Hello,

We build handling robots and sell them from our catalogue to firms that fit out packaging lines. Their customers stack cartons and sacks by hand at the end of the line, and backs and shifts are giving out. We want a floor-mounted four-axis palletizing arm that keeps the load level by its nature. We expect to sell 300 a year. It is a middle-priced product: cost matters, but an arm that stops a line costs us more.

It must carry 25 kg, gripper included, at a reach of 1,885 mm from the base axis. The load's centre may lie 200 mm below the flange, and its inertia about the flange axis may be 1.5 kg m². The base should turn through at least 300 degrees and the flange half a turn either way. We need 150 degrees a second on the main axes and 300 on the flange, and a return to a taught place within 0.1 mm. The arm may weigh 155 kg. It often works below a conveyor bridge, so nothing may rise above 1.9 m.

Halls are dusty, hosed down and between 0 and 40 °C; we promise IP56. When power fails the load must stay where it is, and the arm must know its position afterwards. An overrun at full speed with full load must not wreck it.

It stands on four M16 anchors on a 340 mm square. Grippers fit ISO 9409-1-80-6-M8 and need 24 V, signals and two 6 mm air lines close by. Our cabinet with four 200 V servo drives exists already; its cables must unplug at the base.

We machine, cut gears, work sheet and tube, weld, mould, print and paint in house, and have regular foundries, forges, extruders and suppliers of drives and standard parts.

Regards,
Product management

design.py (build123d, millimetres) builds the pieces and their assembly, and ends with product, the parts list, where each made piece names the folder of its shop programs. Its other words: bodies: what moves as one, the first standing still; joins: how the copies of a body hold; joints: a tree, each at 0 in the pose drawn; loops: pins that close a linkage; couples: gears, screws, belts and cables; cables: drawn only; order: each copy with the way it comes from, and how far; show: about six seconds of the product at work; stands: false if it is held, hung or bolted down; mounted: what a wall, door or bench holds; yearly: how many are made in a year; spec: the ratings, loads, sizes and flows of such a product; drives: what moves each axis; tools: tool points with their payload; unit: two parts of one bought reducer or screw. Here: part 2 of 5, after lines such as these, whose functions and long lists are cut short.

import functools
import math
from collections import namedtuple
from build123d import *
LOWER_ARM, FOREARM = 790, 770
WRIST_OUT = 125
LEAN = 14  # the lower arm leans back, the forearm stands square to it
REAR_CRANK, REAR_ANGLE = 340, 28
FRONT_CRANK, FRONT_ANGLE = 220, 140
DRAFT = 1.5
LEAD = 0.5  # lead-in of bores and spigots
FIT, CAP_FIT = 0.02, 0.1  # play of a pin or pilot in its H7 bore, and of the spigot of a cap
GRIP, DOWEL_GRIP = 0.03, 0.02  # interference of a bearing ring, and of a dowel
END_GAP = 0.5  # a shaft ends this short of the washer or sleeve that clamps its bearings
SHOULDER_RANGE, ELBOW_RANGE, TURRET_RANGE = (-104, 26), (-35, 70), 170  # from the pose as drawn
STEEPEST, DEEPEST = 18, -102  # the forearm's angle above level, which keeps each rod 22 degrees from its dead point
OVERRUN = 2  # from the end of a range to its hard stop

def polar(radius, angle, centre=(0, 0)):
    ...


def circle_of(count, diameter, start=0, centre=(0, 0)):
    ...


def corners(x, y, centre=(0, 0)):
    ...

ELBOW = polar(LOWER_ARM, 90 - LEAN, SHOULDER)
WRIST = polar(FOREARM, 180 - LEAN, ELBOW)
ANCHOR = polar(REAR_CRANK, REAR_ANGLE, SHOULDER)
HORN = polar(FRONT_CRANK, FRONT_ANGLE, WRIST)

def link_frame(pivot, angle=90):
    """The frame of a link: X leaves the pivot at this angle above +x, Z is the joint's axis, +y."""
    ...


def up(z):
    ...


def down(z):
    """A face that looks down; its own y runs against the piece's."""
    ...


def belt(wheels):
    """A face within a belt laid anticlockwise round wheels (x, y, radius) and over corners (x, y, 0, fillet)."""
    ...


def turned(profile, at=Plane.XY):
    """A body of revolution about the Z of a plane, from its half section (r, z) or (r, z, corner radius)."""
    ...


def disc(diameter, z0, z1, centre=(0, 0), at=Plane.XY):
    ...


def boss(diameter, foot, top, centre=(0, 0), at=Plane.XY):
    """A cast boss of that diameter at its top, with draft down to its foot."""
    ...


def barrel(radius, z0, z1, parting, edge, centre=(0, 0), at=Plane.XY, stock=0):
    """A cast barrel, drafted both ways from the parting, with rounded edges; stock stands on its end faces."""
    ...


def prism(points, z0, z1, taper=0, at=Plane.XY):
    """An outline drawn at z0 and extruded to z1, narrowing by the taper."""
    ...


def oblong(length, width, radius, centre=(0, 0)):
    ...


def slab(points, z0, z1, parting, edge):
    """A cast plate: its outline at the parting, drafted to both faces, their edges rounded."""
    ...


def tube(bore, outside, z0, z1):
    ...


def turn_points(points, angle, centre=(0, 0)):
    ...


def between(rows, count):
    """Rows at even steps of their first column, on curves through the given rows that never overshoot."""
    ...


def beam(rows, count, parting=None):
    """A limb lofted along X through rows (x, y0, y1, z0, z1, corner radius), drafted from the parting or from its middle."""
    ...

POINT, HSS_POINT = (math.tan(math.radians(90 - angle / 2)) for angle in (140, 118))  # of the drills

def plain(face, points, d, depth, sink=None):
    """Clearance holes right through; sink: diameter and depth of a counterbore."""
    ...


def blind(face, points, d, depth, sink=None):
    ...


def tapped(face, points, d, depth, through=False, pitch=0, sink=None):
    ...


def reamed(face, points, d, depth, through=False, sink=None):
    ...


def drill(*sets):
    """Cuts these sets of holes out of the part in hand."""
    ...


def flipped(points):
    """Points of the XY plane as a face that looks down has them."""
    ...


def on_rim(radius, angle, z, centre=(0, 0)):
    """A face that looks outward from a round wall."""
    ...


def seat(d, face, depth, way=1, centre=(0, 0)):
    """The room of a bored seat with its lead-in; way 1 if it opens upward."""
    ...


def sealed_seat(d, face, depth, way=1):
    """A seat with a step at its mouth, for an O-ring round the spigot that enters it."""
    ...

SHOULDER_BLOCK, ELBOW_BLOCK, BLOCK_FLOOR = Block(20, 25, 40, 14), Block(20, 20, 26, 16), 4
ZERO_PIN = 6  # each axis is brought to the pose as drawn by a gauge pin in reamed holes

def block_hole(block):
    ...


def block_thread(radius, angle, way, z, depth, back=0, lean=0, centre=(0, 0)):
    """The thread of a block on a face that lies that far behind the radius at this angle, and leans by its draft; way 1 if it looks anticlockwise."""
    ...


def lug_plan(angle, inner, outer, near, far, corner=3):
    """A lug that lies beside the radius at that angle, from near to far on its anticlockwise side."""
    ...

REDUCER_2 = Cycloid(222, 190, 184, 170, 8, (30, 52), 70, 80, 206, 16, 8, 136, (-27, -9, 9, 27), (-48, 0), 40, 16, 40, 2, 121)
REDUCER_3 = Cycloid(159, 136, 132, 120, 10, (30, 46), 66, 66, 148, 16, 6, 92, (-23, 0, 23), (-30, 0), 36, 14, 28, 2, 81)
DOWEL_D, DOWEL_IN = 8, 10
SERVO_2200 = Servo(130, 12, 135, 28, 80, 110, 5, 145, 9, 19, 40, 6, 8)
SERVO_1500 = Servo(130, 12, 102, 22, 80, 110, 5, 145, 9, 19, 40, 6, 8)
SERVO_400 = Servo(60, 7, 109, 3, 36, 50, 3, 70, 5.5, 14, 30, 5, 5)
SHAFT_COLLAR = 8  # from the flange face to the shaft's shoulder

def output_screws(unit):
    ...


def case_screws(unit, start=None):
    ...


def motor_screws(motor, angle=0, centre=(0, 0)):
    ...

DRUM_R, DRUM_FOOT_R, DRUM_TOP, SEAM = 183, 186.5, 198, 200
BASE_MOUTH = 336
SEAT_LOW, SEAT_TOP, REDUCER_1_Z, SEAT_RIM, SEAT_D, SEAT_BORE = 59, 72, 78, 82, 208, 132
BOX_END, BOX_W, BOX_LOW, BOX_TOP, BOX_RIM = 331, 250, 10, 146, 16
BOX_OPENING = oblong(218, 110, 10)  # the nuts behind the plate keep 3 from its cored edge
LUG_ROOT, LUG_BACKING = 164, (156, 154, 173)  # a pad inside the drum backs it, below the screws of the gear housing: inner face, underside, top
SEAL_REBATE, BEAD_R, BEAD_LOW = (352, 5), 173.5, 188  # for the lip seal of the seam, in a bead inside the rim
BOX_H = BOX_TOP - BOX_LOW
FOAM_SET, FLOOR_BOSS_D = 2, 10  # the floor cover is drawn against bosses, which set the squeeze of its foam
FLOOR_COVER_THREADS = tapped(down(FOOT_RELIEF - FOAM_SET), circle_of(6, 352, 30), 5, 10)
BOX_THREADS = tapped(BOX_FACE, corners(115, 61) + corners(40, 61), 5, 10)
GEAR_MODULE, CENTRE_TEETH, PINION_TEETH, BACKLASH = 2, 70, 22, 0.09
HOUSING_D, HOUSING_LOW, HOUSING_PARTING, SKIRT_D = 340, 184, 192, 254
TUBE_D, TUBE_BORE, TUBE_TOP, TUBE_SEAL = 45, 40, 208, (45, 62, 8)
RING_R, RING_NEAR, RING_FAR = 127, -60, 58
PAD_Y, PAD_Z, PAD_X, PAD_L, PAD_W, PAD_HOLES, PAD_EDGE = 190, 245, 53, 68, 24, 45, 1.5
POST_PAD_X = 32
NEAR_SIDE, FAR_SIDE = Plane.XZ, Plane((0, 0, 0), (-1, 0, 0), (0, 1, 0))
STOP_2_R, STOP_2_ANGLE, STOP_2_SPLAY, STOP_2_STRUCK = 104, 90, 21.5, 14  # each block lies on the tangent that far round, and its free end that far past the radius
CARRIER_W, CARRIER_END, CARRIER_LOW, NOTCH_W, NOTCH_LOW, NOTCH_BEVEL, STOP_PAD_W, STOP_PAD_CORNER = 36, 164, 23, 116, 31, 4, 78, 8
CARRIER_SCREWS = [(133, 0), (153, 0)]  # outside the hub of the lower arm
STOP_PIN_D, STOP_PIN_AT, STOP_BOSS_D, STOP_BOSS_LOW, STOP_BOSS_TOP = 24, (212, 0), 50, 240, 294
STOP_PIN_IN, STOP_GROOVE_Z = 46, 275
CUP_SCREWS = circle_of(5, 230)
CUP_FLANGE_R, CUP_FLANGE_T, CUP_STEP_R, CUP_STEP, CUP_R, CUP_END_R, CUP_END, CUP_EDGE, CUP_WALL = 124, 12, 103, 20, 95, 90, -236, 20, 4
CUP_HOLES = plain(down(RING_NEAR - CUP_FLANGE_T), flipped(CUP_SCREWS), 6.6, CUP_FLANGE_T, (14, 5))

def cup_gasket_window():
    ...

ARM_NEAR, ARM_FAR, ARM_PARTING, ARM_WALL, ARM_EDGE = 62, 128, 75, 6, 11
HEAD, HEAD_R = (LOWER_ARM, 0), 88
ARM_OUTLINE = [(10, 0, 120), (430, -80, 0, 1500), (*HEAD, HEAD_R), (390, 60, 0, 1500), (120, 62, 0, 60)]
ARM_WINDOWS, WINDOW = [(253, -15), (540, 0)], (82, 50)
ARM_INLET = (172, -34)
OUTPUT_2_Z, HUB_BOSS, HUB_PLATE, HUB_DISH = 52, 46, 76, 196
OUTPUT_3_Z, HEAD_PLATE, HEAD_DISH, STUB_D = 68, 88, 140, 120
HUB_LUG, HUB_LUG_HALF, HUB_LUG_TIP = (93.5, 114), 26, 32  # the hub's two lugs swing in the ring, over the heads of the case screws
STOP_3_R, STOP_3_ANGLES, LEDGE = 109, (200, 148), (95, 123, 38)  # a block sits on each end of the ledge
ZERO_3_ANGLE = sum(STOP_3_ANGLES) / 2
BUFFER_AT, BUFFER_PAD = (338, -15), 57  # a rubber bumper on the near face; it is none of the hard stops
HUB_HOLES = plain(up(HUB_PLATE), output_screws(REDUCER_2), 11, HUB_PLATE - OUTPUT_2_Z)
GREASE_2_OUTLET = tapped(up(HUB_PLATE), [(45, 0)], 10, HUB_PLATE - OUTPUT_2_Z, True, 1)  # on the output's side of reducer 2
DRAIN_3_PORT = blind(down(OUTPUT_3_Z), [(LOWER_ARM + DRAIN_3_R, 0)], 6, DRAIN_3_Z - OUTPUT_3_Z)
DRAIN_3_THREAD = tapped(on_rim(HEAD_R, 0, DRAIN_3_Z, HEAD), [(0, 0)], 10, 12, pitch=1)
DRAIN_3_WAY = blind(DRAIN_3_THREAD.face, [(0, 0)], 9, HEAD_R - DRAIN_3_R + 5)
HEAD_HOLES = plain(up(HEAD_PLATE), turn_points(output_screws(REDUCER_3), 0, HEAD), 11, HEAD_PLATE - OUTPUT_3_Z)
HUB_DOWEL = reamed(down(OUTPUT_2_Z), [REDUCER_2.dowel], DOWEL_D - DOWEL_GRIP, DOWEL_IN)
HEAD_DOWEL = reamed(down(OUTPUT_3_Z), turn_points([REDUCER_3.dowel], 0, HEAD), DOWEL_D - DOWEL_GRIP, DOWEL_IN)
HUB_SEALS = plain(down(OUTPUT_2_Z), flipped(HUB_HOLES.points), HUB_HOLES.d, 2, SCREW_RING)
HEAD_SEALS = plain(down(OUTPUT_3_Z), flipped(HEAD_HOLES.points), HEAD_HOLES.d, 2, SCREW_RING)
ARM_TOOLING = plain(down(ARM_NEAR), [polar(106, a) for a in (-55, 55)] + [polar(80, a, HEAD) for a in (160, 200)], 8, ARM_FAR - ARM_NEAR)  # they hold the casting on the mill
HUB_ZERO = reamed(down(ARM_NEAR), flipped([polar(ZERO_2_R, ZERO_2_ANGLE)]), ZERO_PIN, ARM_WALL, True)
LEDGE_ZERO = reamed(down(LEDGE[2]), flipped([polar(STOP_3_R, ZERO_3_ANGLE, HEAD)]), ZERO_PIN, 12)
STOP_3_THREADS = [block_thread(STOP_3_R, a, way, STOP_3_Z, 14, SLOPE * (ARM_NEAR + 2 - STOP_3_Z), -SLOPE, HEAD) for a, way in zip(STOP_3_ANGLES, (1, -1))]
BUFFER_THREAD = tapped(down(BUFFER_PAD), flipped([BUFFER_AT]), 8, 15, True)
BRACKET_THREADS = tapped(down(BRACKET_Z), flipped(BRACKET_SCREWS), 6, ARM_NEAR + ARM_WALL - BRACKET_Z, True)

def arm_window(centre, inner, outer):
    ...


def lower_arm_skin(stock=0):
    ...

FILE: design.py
def lower_arm_room(reach=1):
    """The hollow between hub and head, with its three windows"""
    with BuildSketch() as plan:
        add(belt(ARM_OUTLINE))
        offset(amount=-ARM_WALL - 0.5)
        Polygon((70, -200), (LOWER_ARM, -200), (LOWER_ARM, 200), (70, 200), align=None, mode=Mode.INTERSECT)
        Circle(HUB_DISH / 2 + 16, mode=Mode.SUBTRACT)
        with Locations(HEAD):
            Circle(HEAD_DISH / 2 + 20, mode=Mode.SUBTRACT)
    with BuildPart() as room:
        add(slab(plan.sketch.faces().sort_by(SortBy.AREA)[-1], ARM_NEAR + ARM_WALL, ARM_FAR - ARM_WALL, ARM_PARTING, 0))
        add(boss(24, ARM_NEAR, BUFFER_PAD + BUFFER_THREAD.depth, BUFFER_AT), mode=Mode.SUBTRACT)
        add([arm_window(c, ARM_NEAR + 16, ARM_NEAR - reach) for c in ARM_WINDOWS] + [arm_window(ARM_INLET, ARM_FAR - 16, ARM_FAR + reach)])
    return room.part


def make_lower_arm():
    with BuildPart() as arm:
        add(lower_arm_skin())
        add(lower_arm_room(), mode=Mode.SUBTRACT)
        add([seat(REDUCER_2.output_d, HUB_BOSS, OUTPUT_2_Z - HUB_BOSS, -1), seat(REDUCER_3.output_d, ARM_NEAR, OUTPUT_3_Z - ARM_NEAR, -1, HEAD)], mode=Mode.SUBTRACT)
        add([disc(REDUCER_2.output_d - 6, HUB_PLATE, HUB_PLATE + 4), seat(STUB_D, HEAD_PLATE + 4, 4, 1, HEAD)], mode=Mode.SUBTRACT)
        drill(HUB_SEALS, HEAD_SEALS, DRAIN_3_WAY)
        drill(HUB_HOLES, HEAD_HOLES, HUB_DOWEL, HEAD_DOWEL, GREASE_2_OUTLET, DRAIN_3_PORT, DRAIN_3_THREAD, ARM_TOOLING, *STOP_3_THREADS, HUB_ZERO, LEDGE_ZERO, BUFFER_THREAD, BRACKET_THREADS)
    return arm.part


# ---- Forearm: X runs from the elbow to the wrist, Y up
FORE = link_frame(ELBOW, 180 - LEAN)
# rows: x, underside, top, near side, far side, corner radius
FORE_ROWS = [(-10, -84, 85, -46, 50, 10), (60, -65, 94, -46, 50, 10), (130, -43, 97, -46, 48, 10), (230, -24, 94, -45, 45, 10), (330, -15, 89, -43, 43, 10),
             (450, -11, 80, -40, 40, 10), (560, -14, 72, -37, 37, 10), (660, -21, 61, -36, 36, 10), (720, -29, 49, -45, 43, 10), (768, -37, 37, -54, 49, 10)]
FORE_WALL, ROOM_ENDS = 6, (50, 722)
ROOT_R, ROOT_NEAR, ROOT_FAR = 90, -48, 58
CASE_3_SEAT, GEAR_3_ROOM, PLATE_SPIGOT, PLATE_SEAT = 22, 126, 120, 24
NOSE, NOSE_R, NOSE_NEAR, NOSE_FAR, FORK, LIP_ANGLE = (FOREARM, 0), 41, -62, 54, 34, -31
PIVOT_D, PIVOT_HEAD = 30, (44, 4)
FORE_WINDOW = oblong(88, 58, 19, (192, 28))
OUTLET_Z, OUTLET = -45, [(464, 6, 4), (560, 4, 10), (630, 14, 4), (630, 56, 4), (464, 70, 4)]
OUTLET_HOLE = [(474, 18, 13), (564, 18, 13), (564, 56, 13), (474, 61, 13)]
OUTLET_SCREWS, OUTLET_CLAMPS, CLAMP_PITCH = [(471, 12), (471, 64), (556, 11)], [(583, 36), (605, 32)], 30
OUTLET_CLAMP_AIM, WRIST_CLAMP_AIM = -10, 12  # the clamps are set and aimed so that the wrist's cable bends on 3.5 diameters or more when the forearm hangs down
TWIN_AT, TWIN_ANGLE, TWIN_PITCH = (116, 50), -23, 44
EYE_BOSS = (92, 122)  # for a lifting eye
MOTOR_3_ANGLE = 25
STOP_LUG_W = 26
LUG_ANGLES = (STOP_3_ANGLES[0] + 90 - ELBOW_RANGE[0] + OVERRUN, STOP_3_ANGLES[1] + 90 - ELBOW_RANGE[1] - OVERRUN)  # where the ledge's ends stand when their blocks are met
STOP_FACE, STOP_NOTCH_Z = ELBOW_BLOCK.long - 0.4, LEDGE[2] - 4  # the closing stop is a notch in the beam's far lower corner
NUT_ROOMS, NUT_ROOM_DEEP = (33, 32, 24, 24), 7  # milled for the nuts of socket, elbow and couplings, at any angle
USER_SOCKET, ELBOW_AT, AIR_OUTLETS = (491, 39), (549, 37), [(519, 49), (516, 28)]
OUTLETS = [USER_SOCKET, ELBOW_AT, *AIR_OUTLETS]
# The forearm's rise has no hard stop, whose blow the rods would have to carry. A safety switch in an ear of the root runs over a vane on the rocker and leaves it
# one degree past the steepest pose; the brakes then have 16 degrees before the wrist meets its fork, hardly enough with shoulder and elbow both at full speed: a crush block has yet to come
SWITCH_R, SWITCH_ANGLE, SWITCH_D, SWITCH_L, SWITCH_GAP, SWITCH_SEAT, SWITCH_SEAT_D, SWITCH_EAR = 116, 133, 18, 90, 3, ROOT_FAR - 3, 38, (32, -6)
SWITCH_AT = polar(SWITCH_R, SWITCH_ANGLE)
SWITCH_THREAD = tapped(up(SWITCH_SEAT), [SWITCH_AT], SWITCH_D, 20, True, 1)
SWITCH_WAY = blind(down(SWITCH_EAR[1]), flipped([SWITCH_AT]), SWITCH_D + 2, SWITCH_SEAT - SWITCH_THREAD.depth - SWITCH_EAR[1])._replace(point=HSS_POINT)
ROOT_BOSSES, ROOT_BOSS_R, ZERO_3_TOP = (243, 286), 100, LEDGE[2] - 4
SPLITTER_ANGLE, SPLITTER_SCREWS = 116, [(113, -12), (113, 12)]
CASE_3_THREADS = tapped(up(CASE_3_SEAT), case_screws(REDUCER_3), 6, 16)
MOTOR_3_THREADS = tapped(down(ROOT_NEAR), flipped(motor_screws(SERVO_1500, MOTOR_3_ANGLE)), 8, 20)
SPLITTER_THREADS = tapped(down(ROOT_NEAR), flipped(turn_points(SPLITTER_SCREWS, SPLITTER_ANGLE)), 6, 14)
TWIN_THREADS = tapped(down(ROOT_NEAR), flipped(circle_of(2, TWIN_PITCH, TWIN_ANGLE + 90, TWIN_AT)), 5, 12)
OUTLET_THREADS = tapped(down(OUTLET_Z), flipped(OUTLET_SCREWS), 4, 18, True)
CLAMP_THREADS = tapped(down(OUTLET_Z), flipped([p for c in OUTLET_CLAMPS for p in circle_of(2, CLAMP_PITCH, 90 + OUTLET_CLAMP_AIM, c)]), 5, 18, True)
SLEEVE_THREADS = tapped(up(NOSE_FAR), circle_of(4, 48, 45, NOSE), 5, 12)
FORE_VENTS = plain(up(50), [(162, 14), (162, 42), (490, 38), (548, 37)], 6.6, 22)  # in the far wall; they also hold the casting on the mill
EYE_THREAD = tapped(Plane((EYE_BOSS[0], EYE_BOSS[1], 0), (1, 0, 0), (0, 1, 0)), [(0, 0)], 10, 18)
GREASE_3_INLET = tapped(on_rim(ROOT_R, 180, -12), [(0, 0)], 10, 30, True, 1)  # on the motor's side of reducer 3
ROOT_ZERO = reamed(up(ZERO_3_TOP), [polar(STOP_3_R, ZERO_3_ANGLE + 90)], ZERO_PIN, ZERO_3_TOP + 4, True)
NOSE_DIMPLE = blind(down(-48), [(727, 0)], 6, 7)


def forearm_skin(stock=0):
    with BuildPart() as skin:
        add(beam(FORE_ROWS, 22, 0))
        add(prism(lug_plan(LUG_ANGLES[0], ROOT_R - 10, LEDGE[1] + 5, -20, STOP_FACE), STOP_NOTCH_Z, ROOT_FAR, -DRAFT), mode=Mode.SUBTRACT)
        add(barrel(ROOT_R, ROOT_NEAR - stock, ROOT_FAR, 0, 0))
        add(barrel(NOSE_R, NOSE_NEAR, NOSE_FAR, 0, 3, NOSE, stock=stock))
        add(prism(lug_plan(LUG_ANGLES[0], ROOT_R - 10, STOP_3_R + 11, STOP_FACE - 0.4, STOP_FACE + STOP_LUG_W), STOP_NOTCH_Z - 1, ROOT_FAR - 0.5, DRAFT))  # closing stop
        add(slab(lug_plan(LUG_ANGLES[1], ROOT_R - 24, STOP_3_R + 12, 1.2 - STOP_FACE, -STOP_FACE - STOP_LUG_W), -6, ROOT_FAR - 0.5, 0, 1.2))  # opening stop
        add(slab(lug_plan(SWITCH_ANGLE, ROOT_R - 10, SWITCH_R + SWITCH_EAR[0] / 2, -SWITCH_EAR[0] / 2, SWITCH_EAR[0] / 2, 12), SWITCH_EAR[1], SWITCH_SEAT + 2, 0, 0))
        add(slab(lug_plan(ZERO_3_ANGLE + 90, ROOT_R - 6, STOP_3_R + 9, -10, 10, 8), -4, ZERO_3_TOP, 0, 0))
        add([slab(lug_plan(a, ROOT_R - 12, ROOT_BOSS_R, -13, 13, 4), ROOT_NEAR + 4, 4, 0, 2) for a in ROOT_BOSSES])
        add(slab(turn_points(oblong(44, 44, 6, (103, 0)), SPLITTER_ANGLE), ROOT_NEAR - stock, 6, 0, 0))
        add(slab(oblong(30, 44, 6, (EYE_BOSS[0], EYE_BOSS[1] - 22)), -15, 15, 0, 4))
        add(prism(OUTLET, -24, OUTLET_Z - stock, DRAFT))
        add(prism(turn_points(oblong(20, 62, 5), TWIN_ANGLE, TWIN_AT), -30, ROOT_NEAR - stock, DRAFT))
    return skin.part


def forearm_room(reach=1):
    """The hollow of the beam"""
    rows = [r for r in between(FORE_ROWS, 60) if ROOM_ENDS[0] < r[0] < ROOM_ENDS[1]]
    inner = beam([(x, y0 + FORE_WALL, y1 - FORE_WALL, z0 + FORE_WALL, z1 - FORE_WALL, 5) for x, y0, y1, z0, z1, _ in rows], 16, 0)
    with BuildPart() as room:
        add(inner)
        add(disc(2 * ROOT_R + 2, ROOT_NEAR, ROOT_FAR), mode=Mode.SUBTRACT)
        add(prism(lug_plan(LUG_ANGLES[0], ROOT_R - 10, LEDGE[1] + 11, -20, STOP_FACE + STOP_LUG_W + 2), STOP_NOTCH_Z - FORE_WALL, ROOT_FAR), mode=Mode.SUBTRACT)  # backs the closing stop
        add(prism(turn_points(oblong(24, 66, 6), TWIN_ANGLE, TWIN_AT), ROOT_NEAR, -28), mode=Mode.SUBTRACT)
        add(prism(FORE_WINDOW, -30, ROOT_NEAR - reach, 2))
        add(prism(OUTLET_HOLE, -22, OUTLET_Z - reach, 2))
    return room.part


def root_room(reach=1):
    """The room of reducer 3 and its input gear"""
    wide, pilot, spigot = REDUCER_3.flange_d / 2 + 2.5, GEAR_3_ROOM / 2, PLATE_SPIGOT / 2 - 2.5
    return turned([(0, ROOT_FAR + reach), (wide + 1, ROOT_FAR + reach), (wide, CASE_3_SEAT + 2.5), (pilot + 2, CASE_3_SEAT + 2.5), (pilot, ROOT_NEAR + 22, 3), (spigot, ROOT_NEAR + 18),
                   (spigot - 1, ROOT_NEAR - reach), (0, ROOT_NEAR - reach)])


def fork_room(reach=60):
    """The slot for the wrist's tongue, open to the front and the top."""
    r = FORK + 1.5
    rear = polar(r, 195, NOSE)
    sill = polar(26, LIP_ANGLE - 90, NOSE)
    with BuildSketch() as slot:
        with Locations(NOSE):
            Circle(r)
        Polygon(NOSE, sill, polar(reach, LIP_ANGLE, sill), polar(reach * 1.3, 40, NOSE), polar(reach, 105, rear), rear, align=None)
    return slab(slot.sketch.face(), -FORK, FORK, 0, 0)


def make_forearm():
    with BuildPart() as arm:
        add(forearm_skin())
        add([forearm_room(), root_room(), fork_room()], mode=Mode.SUBTRACT)
        add([disc(REDUCER_3.flange_d + 3, CASE_3_SEAT, CASE_3_SEAT + 4), seat(REDUCER_3.pilot_d, CASE_3_SEAT, 22), *sealed_seat(PLATE_SPIGOT, ROOT_NEAR, PLATE_SEAT, -1)], mode=Mode.SUBTRACT)
        add([seat(PIVOT_D, NOSE_FAR, NOSE_FAR - NOSE_NEAR + 1, 1, NOSE), disc(PIVOT_HEAD[0] + 1, NOSE_NEAR - 1, NOSE_NEAR + PIVOT_HEAD[1] + 0.5, NOSE)], mode=Mode.SUBTRACT)
        add([disc(SWITCH_SEAT_D, SWITCH_SEAT, ROOT_FAR, SWITCH_AT), *[disc(d, OUTLET_Z, OUTLET_Z + NUT_ROOM_DEEP, p) for p, d in zip(OUTLETS, NUT_ROOMS)]], mode=Mode.SUBTRACT)
        drill(SWITCH_WAY)
        drill(SWITCH_THREAD, CASE_3_THREADS, MOTOR_3_THREADS, SPLITTER_THREADS, TWIN_THREADS, OUTLET_THREADS, CLAMP_THREADS, SLEEVE_THREADS, FORE_VENTS, EYE_THREAD, GREASE_3_INLET, ROOT_ZERO, NOSE_DIMPLE)
    return arm.part


# ---- Pivots that the wrist and the rocker share
TAPER_D, TAPER_OD, TAPER_T, PIVOT_SEAL = 25, 47, 15, (30, 47, 7)
HUB_HALF, HUB_SHOULDER, HUB_BORE, TAPER_SEAT = 32, 6, 41, TAPER_OD - GRIP
# Rod pins: the cranks end at y = 156, the rods run at y = 170
CRANK_NEAR, CRANK_FAR, CRANK_BOSS, ROD_Y = 130, 156, 54, 170
PIN_D, PIN_HEAD = 20, (36, 4)


def bearing_seats(middle, capped=False):
    """Two taper roller bearings back to back on a common shoulder."""
    deep = HUB_HALF - HUB_SHOULDER
    far = sealed_seat(TAPER_SEAT, middle + HUB_HALF, deep) if capped else [seat(TAPER_SEAT, middle + HUB_HALF, deep)]
    return [*far, seat(TAPER_SEAT, middle - HUB_HALF, deep, -1), disc(HUB_BORE, middle - HUB_HALF, middle + HUB_HALF)]


def pin_holes(points, face=down(CRANK_NEAR)):
    return reamed(face, points, PIN_D, CRANK_FAR - CRANK_NEAR, True, (PIN_HEAD[0] + 1, PIN_HEAD[1]))


# ---- Wrist, with the product's axes and its origin on the pivot
HINGE = link_frame((0, 0))
AXIS_4 = (-WRIST_OUT, 0)
WRIST_R, WRIST_LOW, WRIST_TOP, TONGUE_R = 62, -24, 35, 32
CASE_4_SEAT, CASE_4_PILOT, CASE_4_ROOF, MOTOR_4_Z, MOTOR_4_POCKET = -21, 86, -4, 11, 64
SPILLWAY_W, SPILLWAY_END = 14, -76  # a slot at the floor of the motor's pocket leads water into the neck, and so to its drain
LUG_AT = polar(FRONT_CRANK, 90 - FRONT_ANGLE)
# horn rows: height, front, rear, near side, far side, corner radius
HORN_ROWS = [(0, -158, -108, 8, 44, 12), (22, -170, -104, 12, 66, 14), (44, -176, -108, 33, 89, 14), (66, -178, -117, 60, 113, 14), (84, -180, -127, 88, 133, 13),
             (100, -183, -135, 114, 146, 11), (114, -186, -142, 131, 151, 8), (141, -190, -148, 133, 152, 8)]
WRIST_PAD_Y, WRIST_PAD_SCREWS = -64, [(-128, -2), (-128, 20)]
CASE_4_SCREWS = circle_of(12, 99, 15)
CASE_4_THREADS = tapped(down(CASE_4_SEAT), turn_points(CASE_4_SCREWS, 0, AXIS_4), 4, 13)
MOTOR_4_THREADS = tapped(up(MOTOR_4_Z), motor_screws(SERVO_400, 0, AXIS_4), 5, 10.5)
WRIST_PAD_THREADS = tapped(NEAR_SIDE.offset(-WRIST_PAD_Y), WRIST_PAD_SCREWS, 5, 12)
NECK_DRAIN = reamed(down(WRIST_LOW), [(-52, 0)], ZERO_PIN, -WRIST_LOW, True)  # it also takes the pin of the gauge that zeroes the flange by its dowel hole
HORN_PIN_HOLE = pin_holes([(HORN[0] - WRIST[0], HORN[1] - WRIST[1])], NEAR_SIDE.offset(-CRANK_NEAR))


def wrist_skin(stock=0):
    plan = belt([(*AXIS_4, WRIST_R), (-52, -FORK + 4, 0), (-10, -FORK + 4, 0), (-10, FORK - 4, 0), (-52, FORK - 4, 0)])
    side = [(-200, WRIST_LOW), (-4, WRIST_LOW), (-4, TONGUE_R - 2), (-70, WRIST_TOP), (-200, WRIST_TOP)]
    with BuildPart() as skin:
        add(prism(plan, WRIST_LOW - 1, WRIST_TOP + 1))
        add(Plane.XZ * slab(side, -70, 70, 0, 0), mode=Mode.INTERSECT)
        add(barrel(TONGUE_R, -HUB_HALF, HUB_HALF, 0, 0, at=HINGE, stock=stock))
        add(HINGE * beam(HORN_ROWS, 16))
        add(barrel(CRANK_BOSS / 2, CRANK_NEAR, CRANK_FAR, (CRANK_NEAR + CRANK_FAR) / 2, 2, LUG_AT, HINGE, stock))
        add(prism(oblong(26, 42, 6, (-128, 9)), 45, -WRIST_PAD_Y + stock, DRAFT, NEAR_SIDE))
    return skin.part


def neck_room():
    """A pocket that lightens the neck"""
    return prism(oblong(44, 44, 10, (-62, 0)), WRIST_TOP + 5, 0, 4)


def make_wrist():
    with BuildPart() as wrist:
        add(wrist_skin())
        add(neck_room(), mode=Mode.SUBTRACT)
        add([HINGE * s for s in bearing_seats(0)], mode=Mode.SUBTRACT)
        add([disc(110, WRIST_LOW - 1, CASE_4_SEAT, AXIS_4), seat(CASE_4_PILOT, CASE_4_SEAT, CASE_4_ROOF - CASE_4_SEAT, -1, AXIS_4)], mode=Mode.SUBTRACT)
        add([prism(oblong(MOTOR_4_POCKET, MOTOR_4_POCKET, 7.5, AXIS_4), MOTOR_4_Z, 60), seat(SERVO_400.pilot_d, MOTOR_4_Z, MOTOR_4_Z - CASE_4_ROOF + 1, 1, AXIS_4)], mode=Mode.SUBTRACT)
        add(prism(corners((SPILLWAY_END - AXIS_4[0]) / 2, SPILLWAY_W / 2, ((SPILLWAY_END + AXIS_4[0]) / 2, 0)), MOTOR_4_Z, 60), mode=Mode.SUBTRACT)
        drill(CASE_4_THREADS, MOTOR_4_THREADS, WRIST_PAD_THREADS, NECK_DRAIN, HORN_PIN_HOLE)
    return wrist.part


# ---- Rocker: a bell crank on the elbow axis; X is up, Y to the rear
ROCKER = link_frame(ELBOW)
ROCKER_PINS = [polar(REAR_CRANK, 90 - REAR_ANGLE), polar(FRONT_CRANK, 90 - FRONT_ANGLE)]
ROCKER_R, ROCKER_ROOT = 93, 62  # a round plate, which the arms leave on tangents to the smaller radius
ROCKER_NEAR, ROCKER_FAR, ROCKER_PARTING, ROCKER_DISH, ROCKER_MID, ROCKER_HUB = 136, 151, 143, 145, 146, 72
ROCKER_PIN_HOLES = pin_holes(flipped(ROCKER_PINS))
ROCKER_TOOLING = plain(up(ROCKER_DISH), [(k * x, k * y) for (x, y), shares in zip(ROCKER_PINS, ((0.3, 0.78), (0.4, 0.7))) for k in shares], 8, ROCKER_DISH - ROCKER_NEAR)  # hold it on the mill
ROCKER_CAP_THREADS = tapped(up(ROCKER_MID + HUB_HALF), circle_of(4, 60, 45), 4, 10)
VANE_T, VANE_RADII, VANE_ENDS = 3, (90, 128), (-66, SWITCH_ANGLE - 90 + STEEPEST + 1)
VANE_THREADS = tapped(down(ROCKER_NEAR), flipped([polar(97, a) for a in (-56, -18, 26, 52)]), 4, ROCKER_FAR - ROCKER_NEAR, True)


def rocker_casting(stock=0):
    with BuildSketch() as plan:
        add(belt([(0, 0, ROCKER_ROOT), (*ROCKER_PINS[1], 23), (92, 8, 0, 90), (*ROCKER_PINS[0], 23)]))
        Circle(ROCKER_R)
        fillet(plan.vertices().filter_by(lambda v: abs(v.Y) > 1 and abs(math.hypot(v.X, v.Y) - ROCKER_R) < 0.01), 3)
    with BuildPart() as casting:
        add(slab(plan.sketch.face(), ROCKER_NEAR, ROCKER_FAR, ROCKER_PARTING, 3))
        for x, y in ROCKER_PINS:  # each arm is dished on its far side
            reach = math.hypot(x, y)
            dish = belt([(*polar(88, math.degrees(math.atan2(y, x))), 36), (x - 52 * x / reach, y - 52 * y / reach, 18)])
            add(prism(dish, ROCKER_FAR + 1, ROCKER_DISH, 20), mode=Mode.SUBTRACT)
        add(barrel(ROCKER_HUB / 2, ROCKER_MID - HUB_HALF, ROCKER_MID + HUB_HALF, ROCKER_PARTING, 0, stock=stock))
        add([barrel(CRANK_BOSS / 2, CRANK_NEAR, CRANK_FAR, ROCKER_PARTING, 0, p, stock=stock) for p in ROCKER_PINS])
    return casting.part


def make_rocker():
    with BuildPart() as rocker:
        add(rocker_casting())
        add(bearing_seats(ROCKER_MID, True), mode=Mode.SUBTRACT)
        drill(ROCKER_PIN_HOLES, ROCKER_TOOLING, ROCKER_CAP_THREADS, VANE_THREADS)
    return rocker.part


# ---- Rod post on the turret: X is up, Y toward the near side, Z to the rear
POST = Plane((ANCHOR[0], 0, 0), (0, 0, 1), (1, 0, 0))
POST_NEAR, POST_FOOT, POST_SEAT_END = CRANK_NEAR + PIN_HEAD[1], 16, 286
POST_ROWS = [(206, -210, -186, -48, 48, 4), (250, -210, -186, -48, 48, 4), (280, -210, -186, -47, 47, 4), (350, -196, -170, -38, 38, 6), (440, -164, -138, -30, 30, 8),
             (520, -156, -134, -26, 26, 8), (600, -153, -135, -23, 23, 7), (656, -153, -136, -22, 22, 7)]
POST_INSIDE, POST_OUTSIDE = Plane((0, 0, 0), (1, 0, 0), (0, 1, 0)), Plane((0, 0, 0), (1, 0, 0), (0, -1, 0))
POST_HOLES = plain(POST_OUTSIDE.offset(PAD_Y + POST_FOOT + 5), corners(PAD_HOLES / 2, POST_PAD_X, (PAD_Z, 0)), 11, POST_FOOT + 5, (22, 7))
POST_DOWELS = reamed(POST_INSIDE.offset(-PAD_Y), [(PAD_Z, k * POST_PAD_X) for k in (-1, 1)], DOWEL_D, 22, True)
POST_PIN_HOLE = reamed(POST_INSIDE.offset(-POST_NEAR), [(ANCHOR[1], 0)], PIN_D, CRANK_FAR - POST_NEAR, True)
ANCHOR_PIN_SCREWS = circle_of(6, 36)
POST_PIN_THREADS = tapped(POST_INSIDE.offset(-POST_NEAR), turn_points(ANCHOR_PIN_SCREWS, 0, (ANCHOR[1], 0)), 4, 10)


def post_casting(stock=0):
    with BuildPart() as casting:
        add(beam(POST_ROWS, 20, 0))
        add(slab(corners(240, 120, (POST_ROWS[0][0] + 241, -170)), -50, 50, 0, 0), mode=Mode.INTERSECT)
        add(turned([(0, -CRANK_FAR - 1.5 * stock), (25, -CRANK_FAR - stock), (25, stock - POST_NEAR), (0, 1.5 * stock - POST_NEAR)], POST_INSIDE * Pos(ANCHOR[1], 0)))
    return casting.part


def make_rod_post():
    with BuildPart() as post:
        add(post_casting())
        add(prism(corners(50, 60, (POST_SEAT_END - 50, 0)), -PAD_Y, -PAD_Y + 20, at=POST_INSIDE), mode=Mode.SUBTRACT)
        drill(POST_HOLES, POST_DOWELS, POST_PIN_HOLE, POST_PIN_THREADS)
    return post.part


# ---- Rod eye: X runs along the rod
EYE_R, EYE_HALF, EYE_SHANK, EYE_END, EYE_LIP = 30, 12, 28, 66, 3
ROD_D, ROD_WALL, ROD_IN, NUT_H = 20, 3, 24, 10
ROD_PITCHES = (1.5, 1)  # one at each end: a turn of the tube sets its length by 0.5, until the flange is level
ROD_BEARING = (17, 35, 10)  # 6003, sealed and greased for life
EYE_CAP_SCREWS = circle_of(3, 47, 60)
EYE_CAP_THREADS = tapped(up(EYE_HALF), EYE_CAP_SCREWS, 4, 9)
EYE_ROD_THREADS = [tapped(Plane.YZ.offset(EYE_END), [(0, 0)], ROD_D, ROD_IN + 6, False, pitch) for pitch in ROD_PITCHES]


def eye_casting(stock=0):
    with BuildPart() as casting:
        add(barrel(EYE_R, -EYE_HALF, EYE_HALF, 0, 0, stock=stock))
        add(turned([(0, 22), (EYE_HALF - 1, 22), (EYE_HALF - 1, EYE_R + 2), (EYE_SHANK / 2, EYE_R + 9, 4), (EYE_SHANK / 2, EYE_END + stock), (0, EYE_END + 1.5 * stock)], Plane.YZ))
    return casting.part


def eye_with(rod_thread):
    with BuildPart() as eye:
        add(eye_casting())
        add([seat(ROD_BEARING[1], EYE_HALF, 2 * EYE_HALF - EYE_LIP), disc(ROD_BEARING[1] - 5, -EYE_HALF - 1, 0)], mode=Mode.SUBTRACT)
        drill(EYE_CAP_THREADS, rod_thread)
    return eye.part


def make_rod_eye():
    return eye_with(EYE_ROD_THREADS[0])


def make_fine_rod_eye():
    return eye_with(EYE_ROD_THREADS[1])


# ---- Turned pieces: half sections (r, z)
def make_rod(centres):
    length, r = centres - 2 * (EYE_END - ROD_IN), ROD_D / 2
    with BuildPart() as rod:
        add(turned([(r - ROD_WALL, 0), (r - 1, 0), (r, 1), (r, length - 1), (r - 1, length), (r - ROD_WALL, length)]))
    return rod.part


def make_rear_rod():
    return make_rod(LOWER_ARM)


def make_front_rod():
    return make_rod(FOREARM)


ROD_THREAD_L = ROD_IN + NUT_H + 4
BEARINGS_FROM = ROD_Y - EYE_HALF + EYE_LIP
BEARINGS_TO = BEARINGS_FROM + 2 * ROD_BEARING[2]
PIN_END = BEARINGS_TO - 0.5
PIN_THREAD = tapped(up(PIN_END), [(0, 0)], 8, 16)
ANCHOR_HEAD = 46
ANCHOR_PIN_HOLES = plain(down(CRANK_NEAR), ANCHOR_PIN_SCREWS, 4.5, PIN_HEAD[1])


def pin_section(head):
    r, seat_r, journal, under = head / 2, (PIN_D - FIT) / 2, ROD_BEARING[0] / 2, CRANK_NEAR + PIN_HEAD[1]
    return [(0, CRANK_NEAR), (r - LEAD, CRANK_NEAR), (r, CRANK_NEAR + LEAD), (r, under), (seat_r, under), (seat_r, CRANK_FAR - 1 - LEAD), (seat_r - LEAD, CRANK_FAR - 1),
            (journal, CRANK_FAR - 1), (journal, PIN_END - LEAD), (journal - LEAD, PIN_END), (0, PIN_END)]


def make_rod_pin():
    with BuildPart() as pin:
        add(turned(pin_section(PIN_HEAD[0])))
        drill(PIN_THREAD)
    return pin.part


def make_anchor_pin():
    with BuildPart() as pin:
        add(turned(pin_section(ANCHOR_HEAD)))
        drill(PIN_THREAD, ANCHOR_PIN_HOLES)
    return pin.part


def ring_section(bore, outside, height):
    a, b = bore / 2, outside / 2
    return [(a, 0), (b, 0), (b, height - 0.3), (b - 0.3, height), (a + 0.3, height), (a, height - 0.3)]


PIN_SPACER = (17.2, 23, BEARINGS_FROM - CRANK_FAR)


def make_pin_spacer():
    with BuildPart() as spacer:
        add(turned(ring_section(*PIN_SPACER)))
    return spacer.part


Cap = namedtuple("Cap", "d t spigot spigot_h dome height room room_h")
EYE_CAP = Cap(57, 3, ROD_BEARING[1], ROD_Y + EYE_HALF - BEARINGS_TO, 34, 8, 29, 6)
ROCKER_CAP = Cap(69, 4, TAPER_OD, 5, 44, 7, 38, 4)
EYE_CAP_HOLES = plain(up(EYE_CAP.t), EYE_CAP_SCREWS, 4.5, EYE_CAP.t)
ROCKER_CAP_HOLES = plain(up(ROCKER_CAP.t), ROCKER_CAP_THREADS.points, 4.5, ROCKER_CAP.t)

def cap_section(cap):
    spigot = (cap.spigot - CAP_FIT) / 2
    return [(0, cap.room_h), (cap.room / 2, cap.room_h), (cap.room / 2, -cap.spigot_h), (spigot - 0.3, -cap.spigot_h), (spigot, 0.3 - cap.spigot_h), (spigot, 0), (cap.d / 2, 0),
            (cap.d / 2, cap.t - LEAD), (cap.d / 2 - LEAD, cap.t), (cap.dome / 2, cap.t), (cap.dome / 2, cap.height - 1), (cap.dome / 2 - 1, cap.height), (0, cap.height)]


def make_eye_cap():
    with BuildPart() as cap:
        add(turned(cap_section(EYE_CAP)))
        drill(EYE_CAP_HOLES)
    return cap.part


def make_rocker_cap():
    with BuildPart() as cap:
        add(turned(cap_section(ROCKER_CAP)))
        drill(ROCKER_CAP_HOLES)
    return cap.part


# The spacer between two inner rings is faced to the length that gives its pair their preload; its collar keeps it in line until the shaft is in
SPACER_BORE, SPACER_END, SPACER_COLLAR = TAPER_D + 0.2, 30, (HUB_BORE - 0.6, 6)
SPACER_HALF = [(SPACER_COLLAR[0] / 2, SPACER_COLLAR[1] / 2), (SPACER_END / 2, SPACER_COLLAR[1] / 2), (SPACER_END / 2, HUB_SHOULDER), (SPACER_BORE / 2, HUB_SHOULDER)]
SPACER_SECTION = [(r, -z) for r, z in SPACER_HALF[::-1]] + SPACER_HALF


def make_bearing_spacer():
    with BuildPart() as spacer:
        add(turned(SPACER_SECTION))
    return spacer.part


# Stub shaft of the rocker, clamped by the screws of reducer 3
RING_BACKS = HUB_SHOULDER + TAPER_T  # from a hub's middle to the backs of its inner rings
STUB_FLANGE, STUB_END = HEAD_PLATE + 14, ROCKER_MID + RING_BACKS - END_GAP
STUB_R, JOURNAL = (STUB_D - FIT) / 2, (TAPER_D - FIT) / 2  # the inner rings slide on by hand; the end screw clamps them and their spacer
STUB_SECTION = [(0, HEAD_PLATE), (STUB_R - LEAD, HEAD_PLATE), (STUB_R, HEAD_PLATE + LEAD), (STUB_R, STUB_FLANGE - LEAD), (STUB_D / 2 - LEAD, STUB_FLANGE),
                (22, STUB_FLANGE), (PIVOT_D / 2, STUB_FLANGE + 7), (PIVOT_D / 2, ROCKER_MID - RING_BACKS - LEAD), (PIVOT_D / 2 - LEAD, ROCKER_MID - RING_BACKS), (JOURNAL, ROCKER_MID - RING_BACKS),
                (JOURNAL, STUB_END - LEAD), (TAPER_D / 2 - LEAD, STUB_END), (0, STUB_END)]
STUB_HOLES = plain(up(STUB_FLANGE), output_screws(REDUCER_3), 11, STUB_FLANGE - HEAD_PLATE)
STUB_THREAD = tapped(up(STUB_END), [(0, 0)], 10, 20)


def make_stub_shaft():
    with BuildPart() as stub:
        add(turned(STUB_SECTION))
        drill(STUB_HOLES, STUB_THREAD)
    return stub.part


# Wrist pivot: the shaft comes from the near side, the sleeve from the far side, and one screw draws both against the inner rings
SLEEVE_FLOOR, SLEEVE_TOP, SLEEVE_D = 45, NOSE_FAR + 6, 60
SHAFT_END = SLEEVE_FLOOR - END_GAP  # the sleeve alone places the wrist sideways: the shaft's head floats in the near cheek
PIVOT_R = (PIVOT_D - FIT) / 2
SHAFT_SECTION = [(0, NOSE_NEAR), (PIVOT_HEAD[0] / 2 - LEAD, NOSE_NEAR), (PIVOT_HEAD[0] / 2, NOSE_NEAR + LEAD), (PIVOT_HEAD[0] / 2, NOSE_NEAR + PIVOT_HEAD[1]), (PIVOT_R, NOSE_NEAR + PIVOT_HEAD[1]),
                 (PIVOT_R, -RING_BACKS - LEAD), (PIVOT_R - LEAD, -RING_BACKS), (JOURNAL, -RING_BACKS), (JOURNAL, SHAFT_END - LEAD),
                 (TAPER_D / 2 - LEAD, SHAFT_END), (0, SHAFT_END)]
SHAFT_THREAD = tapped(up(SHAFT_END), [(0, 0)], 10, 20)
SLEEVE_SECTION = [(5.5, SLEEVE_FLOOR), (TAPER_D / 2, SLEEVE_FLOOR), (TAPER_D / 2, RING_BACKS + 0.3), (TAPER_D / 2 + 0.3, RING_BACKS), (PIVOT_R - LEAD, RING_BACKS), (PIVOT_R, RING_BACKS + LEAD), (PIVOT_R, NOSE_FAR),
                  (SLEEVE_D / 2, NOSE_FAR), (SLEEVE_D / 2, SLEEVE_TOP - LEAD), (SLEEVE_D / 2 - LEAD, SLEEVE_TOP), (5.5, SLEEVE_TOP)]
SLEEVE_HOLES = plain(up(SLEEVE_TOP), turn_points(SLEEVE_THREADS.points, 0, (-FOREARM, 0)), 5.5, SLEEVE_TOP - NOSE_FAR)
SLEEVE_SINK = plain(up(SLEEVE_TOP), [(0, 0)], 11, SLEEVE_TOP - SLEEVE_FLOOR, (18, 8))


def make_wrist_shaft():
    with BuildPart() as shaft:
        add(turned(SHAFT_SECTION))
        drill(SHAFT_THREAD)
    return shaft.part


def make_wrist_sleeve():
    with BuildPart() as sleeve:
        add(turned(SLEEVE_SECTION))
        drill(SLEEVE_HOLES, SLEEVE_SINK)
    return sleeve.part


# Cable tube through axis 1
TUBE_FLANGE_D, TUBE_LOW = 74, REDUCER_1_Z - 6
TUBE_RECESS_D, TUBE_RECESS_Z = 53.5, TUBE_LOW + 2  # for the guard's lip
TUBE_R = (TUBE_D - FIT) / 2
TUBE_SECTION = [(TUBE_RECESS_D / 2, TUBE_LOW), (TUBE_FLANGE_D / 2 - LEAD, TUBE_LOW), (TUBE_FLANGE_D / 2, TUBE_LOW + LEAD), (TUBE_FLANGE_D / 2, REDUCER_1_Z), (TUBE_R, REDUCER_1_Z), (TUBE_R, TUBE_TOP - 3),
                (TUBE_R - 1, TUBE_TOP), (TUBE_BORE / 2 + LEAD, TUBE_TOP), (TUBE_BORE / 2, TUBE_TOP - LEAD), (TUBE_BORE / 2, TUBE_RECESS_Z + 2), (TUBE_BORE / 2 + 2, TUBE_RECESS_Z), (TUBE_RECESS_D / 2, TUBE_RECESS_Z)]
TUBE_HOLES = plain(down(TUBE_LOW), circle_of(4, 61, 45), 5.5, REDUCER_1_Z - TUBE_LOW)


def make_cable_tube():
    with BuildPart() as pipe:
        add(turned(TUBE_SECTION))
        drill(TUBE_HOLES)
    return pipe.part


# A plastic guard lines the tube, with a funnel where the harness bends into it. The washers of the tube's screws bear on the steel and reach under its lip, so it stays in, hot or cold
GUARD_BORE, GUARD_RIM, GUARD_SEAT, GUARD_GRIP = 37, (50, 6), 20, 0.08
GUARD_LOW, GUARD_TOP, GUARD_R = TUBE_LOW - GUARD_RIM[1], TUBE_TOP + 2, TUBE_BORE / 2 - 0.2
GUARD_LIP_R, GUARD_LIP_LOW = TUBE_RECESS_D / 2 - 0.15, TUBE_LOW + 0.2
GUARD_SECTION = [(GUARD_BORE / 2 + 3.5, GUARD_LOW), (GUARD_RIM[0] / 2 - LEAD, GUARD_LOW), (GUARD_RIM[0] / 2, GUARD_LOW + LEAD), (GUARD_RIM[0] / 2, GUARD_LIP_LOW), (GUARD_LIP_R, GUARD_LIP_LOW),
                 (GUARD_LIP_R, TUBE_RECESS_Z - LEAD), (GUARD_LIP_R - LEAD, TUBE_RECESS_Z), ((TUBE_BORE + GUARD_GRIP) / 2, TUBE_RECESS_Z), ((TUBE_BORE + GUARD_GRIP) / 2, TUBE_RECESS_Z + GUARD_SEAT),
                 (GUARD_R, TUBE_RECESS_Z + GUARD_SEAT + 1), (GUARD_R, GUARD_TOP - 0.3), (GUARD_R - 0.3, GUARD_TOP), (GUARD_BORE / 2 + LEAD, GUARD_TOP), (GUARD_BORE / 2, GUARD_TOP - LEAD),
                 (GUARD_BORE / 2, TUBE_RECESS_Z - 1)]


def make_cable_guard():
    with BuildPart() as guard:
        add(turned(GUARD_SECTION))
    return guard.part


STOP_PIN_R, STOP_PIN_LOW, STOP_PIN_TOP, STOP_GROOVE = (STOP_PIN_D - CAP_FIT) / 2, BOX_TOP + 5, STOP_BOSS_LOW + STOP_PIN_IN, (21, 7)
STOP_PIN_BLANK = [(0, STOP_PIN_LOW), (STOP_PIN_R - 1, STOP_PIN_LOW), (STOP_PIN_R, STOP_PIN_LOW + 1), (STOP_PIN_R, STOP_PIN_TOP - 1), (STOP_PIN_R - 1, STOP_PIN_TOP), (0, STOP_PIN_TOP)]
STOP_SLEEVE, STOP_SLEEVE_Z = (STOP_PIN_D - 0.6, 29, 36), LUG_ROOT + 4  # stretched on to the pin


def make_stop_pin():
    with BuildPart() as pin:
        add(turned(STOP_PIN_BLANK))
        add(tube(STOP_GROOVE[0], STOP_PIN_D, STOP_GROOVE_Z - STOP_GROOVE[1] / 2, STOP_GROOVE_Z + STOP_GROOVE[1] / 2), mode=Mode.SUBTRACT)
    return pin.part


def make_stop_sleeve():
    with BuildPart() as sleeve:
        add(turned(ring_section(*STOP_SLEEVE)))
    return sleeve.part


def crush_block(size):
    with BuildPart() as block:
        add(prism(corners(size.wide / 2, size.high / 2), 0, size.long))
        drill(block_hole(size))
    return block.part


def make_stop_block():
    return crush_block(ELBOW_BLOCK)


def make_shoulder_block():
    return crush_block(SHOULDER_BLOCK)


# Carrier of the shoulder's blocks: X points from the axis to the rear, and its wedge stands between the heads of two case screws
CARRIER_FOOT = SHOULDER_BLOCK.long - STOP_2_STRUCK
CARRIER_BLOCK_THREADS = [block_thread(STOP_2_R, way * STOP_2_SPLAY, way, HUB_LUG_TIP + SHOULDER_BLOCK.high / 2, 9.5, CARRIER_FOOT) for way in (1, -1)]
CARRIER_HOLES = plain(up(RING_FAR), CARRIER_SCREWS, 11, RING_FAR - CARRIER_LOW, (18, 11))
CARRIER_HALF, WEDGE_TIP = (CARRIER_W - CAP_FIT) / 2, polar(CARRIER_FOOT, STOP_2_SPLAY - 90, polar(STOP_2_R - SHOULDER_BLOCK.wide / 2 - 1, STOP_2_SPLAY))
CARRIER_SIDE = [(CARRIER_END, CARRIER_HALF), (WEDGE_TIP[0] + (CARRIER_HALF - WEDGE_TIP[1]) / math.tan(math.radians(STOP_2_SPLAY)), CARRIER_HALF), WEDGE_TIP]
CARRIER_PLAN = CARRIER_SIDE + flipped(CARRIER_SIDE[::-1])


def make_stop_carrier():
    with BuildPart() as carrier:
        add(prism(CARRIER_PLAN, CARRIER_LOW, RING_FAR))
        drill(CARRIER_HOLES, *CARRIER_BLOCK_THREADS)
    return carrier.part


# Seal of the turning seam: its lip leans outward under the turret's floor, so that a jet presses it shut, and runs 5 inside the cast edge of that milled face
SEAL_OUT, SEAL_IN, SEAL_LOW, LIP_SQUEEZE = SEAL_REBATE[0] / 2, HOUSING_D / 2 + 2, DRUM_TOP - SEAL_REBATE[1], 0.5
LIP_TIP = (SEAL_OUT + 3, SEAM - 0.5)
SEAM_SEAL_SECTION = [(SEAL_IN + 0.2, SEAL_LOW), (SEAL_OUT - 0.1, SEAL_LOW), (SEAL_OUT, DRUM_TOP + 0.2), LIP_TIP, (LIP_TIP[0] - 0.3, SEAM + LIP_SQUEEZE), (SEAL_IN + 2, DRUM_TOP + 0.6), (SEAL_IN, DRUM_TOP)]


def make_seam_seal():
    with BuildPart() as seal:
        add(turned(SEAM_SEAL_SECTION))
    return seal.part


# Plate between motor 3 and the forearm
MOTOR_3_Z, PLATE_END, PLATE_D = ROOT_NEAR - 10, ROOT_NEAR + 7, 175
PLATE_R, PILOT_R = (PLATE_SPIGOT - FIT) / 2, SERVO_1500.pilot_d / 2  # the motor's pilot goes right through, so that it is bored in one chucking with the spigot
PLATE_SECTION = [(PILOT_R, MOTOR_3_Z + LEAD), (PILOT_R + LEAD, MOTOR_3_Z), (PLATE_D / 2 - 2, MOTOR_3_Z), (PLATE_D / 2, MOTOR_3_Z + 2), (PLATE_D / 2, ROOT_NEAR),
                 (PLATE_R, ROOT_NEAR), (PLATE_R, PLATE_END - LEAD), (PLATE_R - LEAD, PLATE_END), (PILOT_R + LEAD, PLATE_END), (PILOT_R, PLATE_END - LEAD)]
PLATE_HOLES = plain(down(MOTOR_3_Z), motor_screws(SERVO_1500), 9, ROOT_NEAR - MOTOR_3_Z)


def make_motor_plate():
    with BuildPart() as plate:
        add(turned(PLATE_SECTION))
        drill(PLATE_HOLES)
    return plate.part


# Output ring and tool flange: rim, threads, dowel hole and recess are those of ISO 9409-1-80-6-M8
FLANGE_D, FLANGE_LOW, FLANGE_TOP, FLANGE_PCD, FLANGE_RECESS = 100, -68, -60, 80, (50, 6)
OUTPUT_RING_TOP, OUTPUT_4_Z, OUTPUT_4_D, FLANGE_SPIGOT = -45, -48, 90, (60, 3)
RIM, SPIGOT_R, SPIGOT_TOP = FLANGE_D / 2, FLANGE_SPIGOT[0] / 2, FLANGE_TOP + FLANGE_SPIGOT[1]
OUTPUT_RING_SECTION = [(SPIGOT_R, FLANGE_TOP + LEAD), (SPIGOT_R + LEAD, FLANGE_TOP), (RIM - LEAD, FLANGE_TOP), (RIM, FLANGE_TOP + LEAD), (RIM, OUTPUT_RING_TOP - LEAD), (RIM - LEAD, OUTPUT_RING_TOP),
                       (OUTPUT_4_D / 2 + LEAD, OUTPUT_RING_TOP), (OUTPUT_4_D / 2, OUTPUT_RING_TOP - LEAD), (OUTPUT_4_D / 2, OUTPUT_4_Z), (SPIGOT_R, OUTPUT_4_Z)]
FLANGE_SECTION = [(0, FLANGE_LOW + FLANGE_RECESS[1]), (FLANGE_RECESS[0] / 2, FLANGE_LOW + FLANGE_RECESS[1]), (FLANGE_RECESS[0] / 2, FLANGE_LOW + LEAD), (FLANGE_RECESS[0] / 2 + LEAD, FLANGE_LOW), (RIM - 1, FLANGE_LOW),
                  (RIM, FLANGE_LOW + 1), (RIM, FLANGE_TOP - LEAD), (RIM - LEAD, FLANGE_TOP), (SPIGOT_R - FIT / 2, FLANGE_TOP), (SPIGOT_R - FIT / 2, SPIGOT_TOP - LEAD), (SPIGOT_R - LEAD, SPIGOT_TOP), (0, SPIGOT_TOP)]
FLANGE_SCREWS = [polar(FLANGE_PCD / 2, gap + a) for gap in (90, 150, 210, 270, 330) for a in (-10, 10)]
FLANGE_HOLES = plain(down(FLANGE_LOW), flipped(FLANGE_SCREWS), 5.5, FLANGE_TOP - FLANGE_LOW, (10, 5))
TOOL_THREADS = tapped(down(FLANGE_LOW), circle_of(6, FLANGE_PCD), 8, FLANGE_TOP - FLANGE_LOW, True)
TOOL_DOWEL = reamed(down(FLANGE_LOW), flipped([polar(FLANGE_PCD / 2, 30)]), 8, FLANGE_TOP - FLANGE_LOW, True)
OUTPUT_RING_HOLES = plain(down(FLANGE_TOP), FLANGE_HOLES.points, 5.5, OUTPUT_4_Z - FLANGE_TOP)
TIP_HOLES = plain(down(FLANGE_TOP), TOOL_THREADS.points, 8.5, OUTPUT_4_Z - FLANGE_TOP)  # room for the tips of the tool's screws
FLANGE_DOWEL, FLANGE_DOWEL_ANGLE = (5, 6), 45  # a diamond pin in each face of the ring clocks it to reducer and flange
FLANGE_DOWEL_AT = polar(FLANGE_PCD / 2, FLANGE_DOWEL_ANGLE)
FLANGE_DOWEL_HOLE = reamed(down(FLANGE_LOW), flipped([FLANGE_DOWEL_AT]), FLANGE_DOWEL[0], FLANGE_TOP - FLANGE_LOW, True)
RING_DOWEL_HOLE = reamed(down(FLANGE_TOP), FLANGE_DOWEL_HOLE.points, FLANGE_DOWEL[0] - DOWEL_GRIP, OUTPUT_4_Z - FLANGE_TOP, True)


def make_output_ring():
    with BuildPart() as ring:
        add(turned(OUTPUT_RING_SECTION))
        drill(OUTPUT_RING_HOLES, TIP_HOLES, RING_DOWEL_HOLE)
    return ring.part


def make_tool_flange():
    with BuildPart() as flange:
        add(turned(FLANGE_SECTION))
        drill(FLANGE_HOLES, TOOL_THREADS, TOOL_DOWEL, FLANGE_DOWEL_HOLE)
    return flange.part


# ---- Spur stage of axis 1
# The flanks stay as quenched: 0.18 of backlash in the mesh leaves 0.08 when each wheel has moved by 0.05, and is 0.25 minutes of arc at the turret
GEAR_LOW, GEAR_TOP, GEAR_WEB, GEAR_BORE, GEAR_RIM = 160, 175, 168, 58, 118
PINION_LOW, PINION_TOP, PINION_HUB, KEYWAY = GEAR_LOW - 1, GEAR_TOP + 2, 34, 2.8
GEAR_HOLES = plain(up(GEAR_WEB), circle_of(6, 76), 6.6, GEAR_WEB - GEAR_LOW)
GEAR_TIP, PINION_TIP = (GEAR_MODULE * (n + 2) / 2 for n in (CENTRE_TEETH, PINION_TEETH))
GEAR_SECTION = [(GEAR_BORE / 2 + LEAD, GEAR_LOW), (GEAR_TIP - LEAD, GEAR_LOW), (GEAR_TIP, GEAR_LOW + LEAD), (GEAR_TIP, GEAR_TOP - LEAD), (GEAR_TIP - LEAD, GEAR_TOP), (GEAR_RIM / 2, GEAR_TOP), (GEAR_RIM / 2 - 4, GEAR_WEB),
                (GEAR_BORE / 2, GEAR_WEB), (GEAR_BORE / 2, GEAR_LOW + LEAD)]
PINION_BORE_R, PINION_END = SERVO_2200.shaft_d / 2, SEAM - SHAFT_COLLAR
PINION_SECTION = [(PINION_BORE_R, PINION_LOW), (PINION_TIP - LEAD, PINION_LOW), (PINION_TIP, PINION_LOW + LEAD), (PINION_TIP, PINION_TOP - LEAD), (PINION_TIP - LEAD, PINION_TOP), (PINION_HUB / 2, PINION_TOP),
                  (PINION_HUB / 2, PINION_END - LEAD), (PINION_HUB / 2 - LEAD, PINION_END), (PINION_BORE_R + LEAD, PINION_END), (PINION_BORE_R, PINION_END - LEAD)]


def tooth_gaps(teeth, z0, z1):
    """The gaps of a 20 degree involute wheel with a tooth on +x."""
    pitch = GEAR_MODULE * teeth / 2
    base, root, tip = pitch * math.cos(math.radians(20)), pitch - 1.25 * GEAR_MODULE, pitch + 1.2 * GEAR_MODULE
    involute = lambda r: math.tan(math.acos(base / r)) - math.acos(base / r)
    half = lambda r: math.degrees((math.pi * GEAR_MODULE / 2 + BACKLASH) / (2 * pitch) + involute(max(r, base)) - involute(pitch))
    start = max(root, base)
    flank = [polar(r, half(r)) for r in (start + (tip - start) * t for t in (0, 0.1, 0.3, 0.6, 1))]
    foot = [polar(root, half(root))] if root < base else []
    with BuildSketch() as gap:
        with BuildLine():
            Spline(*flank)
            Line(flank[-1], flipped(flank)[-1])
            Spline(*flipped(flank))
            Polyline(flank[0], *foot, *flipped(foot), flipped(flank)[0])
        make_face()
    cutter = prism(gap.sketch.face(), z0 - 1, z1 + 1)
    return [Rot(0, 0, 360 * (k + 0.5) / teeth) * cutter for k in range(teeth)]


def make_centre_gear():
    with BuildPart() as gear:
        add(turned(GEAR_SECTION))
        add(tooth_gaps(CENTRE_TEETH, GEAR_LOW, GEAR_TOP), mode=Mode.SUBTRACT)
        drill(GEAR_HOLES)
    return gear.part


def keyway(shaft_d, width, depth, z0, z1):
    return prism(corners((shaft_d / 2 + depth) / 2, width / 2, ((shaft_d / 2 + depth) / 2, 0)), z0, z1)


def make_pinion():
    with BuildPart() as pinion:
        add(turned(PINION_SECTION))
        add(tooth_gaps(PINION_TEETH, PINION_LOW, PINION_TOP), mode=Mode.SUBTRACT)
        add(keyway(SERVO_2200.shaft_d, SERVO_2200.key, KEYWAY, PINION_LOW - 1, SEAM), mode=Mode.SUBTRACT)
    return pinion.part


# ---- Sheet pieces: an outline or a diameter, round holes (x, y, d), windows, and sets of holes that are drilled after the laser
Sheet = namedtuple("Sheet", "t edge holes windows drilled", defaults=((), (), ()))
GASKET_T, PANEL_T, BRACKET_T, OUTLET_T = 1, 3, 6, 2
GASKET_SET = 0.85  # squeezed
HEAVY_AT, HEAVY_SCREWS, HEAVY_CUTOUT = [(-86, 0), (-18, 0)], (16, 41.5), (35, 60)  # size 10 B bulkhead housings
AIR_INLETS, BOARD_AT, BOARD_SCREWS = [(36, -41.5), (60, -41.5)], (62, 11), (32, 22)
HATCH, HATCH_WINDOW, HATCH_SCREWS = oblong(92, 84, 5), (78, 58), (20, 36.5)  # the battery board comes out on a hatch of its own, and the power plate stays shut
BLIND_NUT_SHANK, STANDOFF_D, STANDOFF_L = 5.4, 4.2, 12  # self-clinching and closed, so that no screw hole passes the gaskets
CLIP_AT, CLIP_ANGLE, CLIP_REACH = (377, 63), 30, 19
CLIP_SCREW = polar(CLIP_REACH, CLIP_ANGLE + 90, CLIP_AT)
WRIST_CLAMP = (-91, 8)
BLIND_NUT_HOLES = plain(up(PANEL_T), [p for c in HEAVY_AT for p in corners(*HEAVY_SCREWS, c)] + corners(*HATCH_SCREWS, BOARD_AT), BLIND_NUT_SHANK, PANEL_T)
STANDOFF_HOLES = plain(up(PANEL_T), corners(*BOARD_SCREWS), STANDOFF_D, PANEL_T)
FLOOR_COVER = Sheet(2, 372, [*[(*p, 5.5) for p in FLOOR_COVER_THREADS.points], (60, 60, 4)])  # with a drain hole
FLOOR_GASKET = Sheet(3, FLOOR_COVER.edge, [*[(*p, FLOOR_BOSS_D + 1) for p in FLOOR_COVER_THREADS.points], (0, 0, BASE_MOUTH - 10)])  # foam
CUP_GASKET = Sheet(GASKET_T, 2 * CUP_FLANGE_R - 1, [(*p, CUP_HOLES.d) for p in CUP_SCREWS], [cup_gasket_window()])
BOX_GASKET = Sheet(GASKET_T, oblong(BOX_W - 6, BOX_H - 3, 5), [(*p, 5.5) for p in BOX_THREADS.points], [BOX_OPENING])
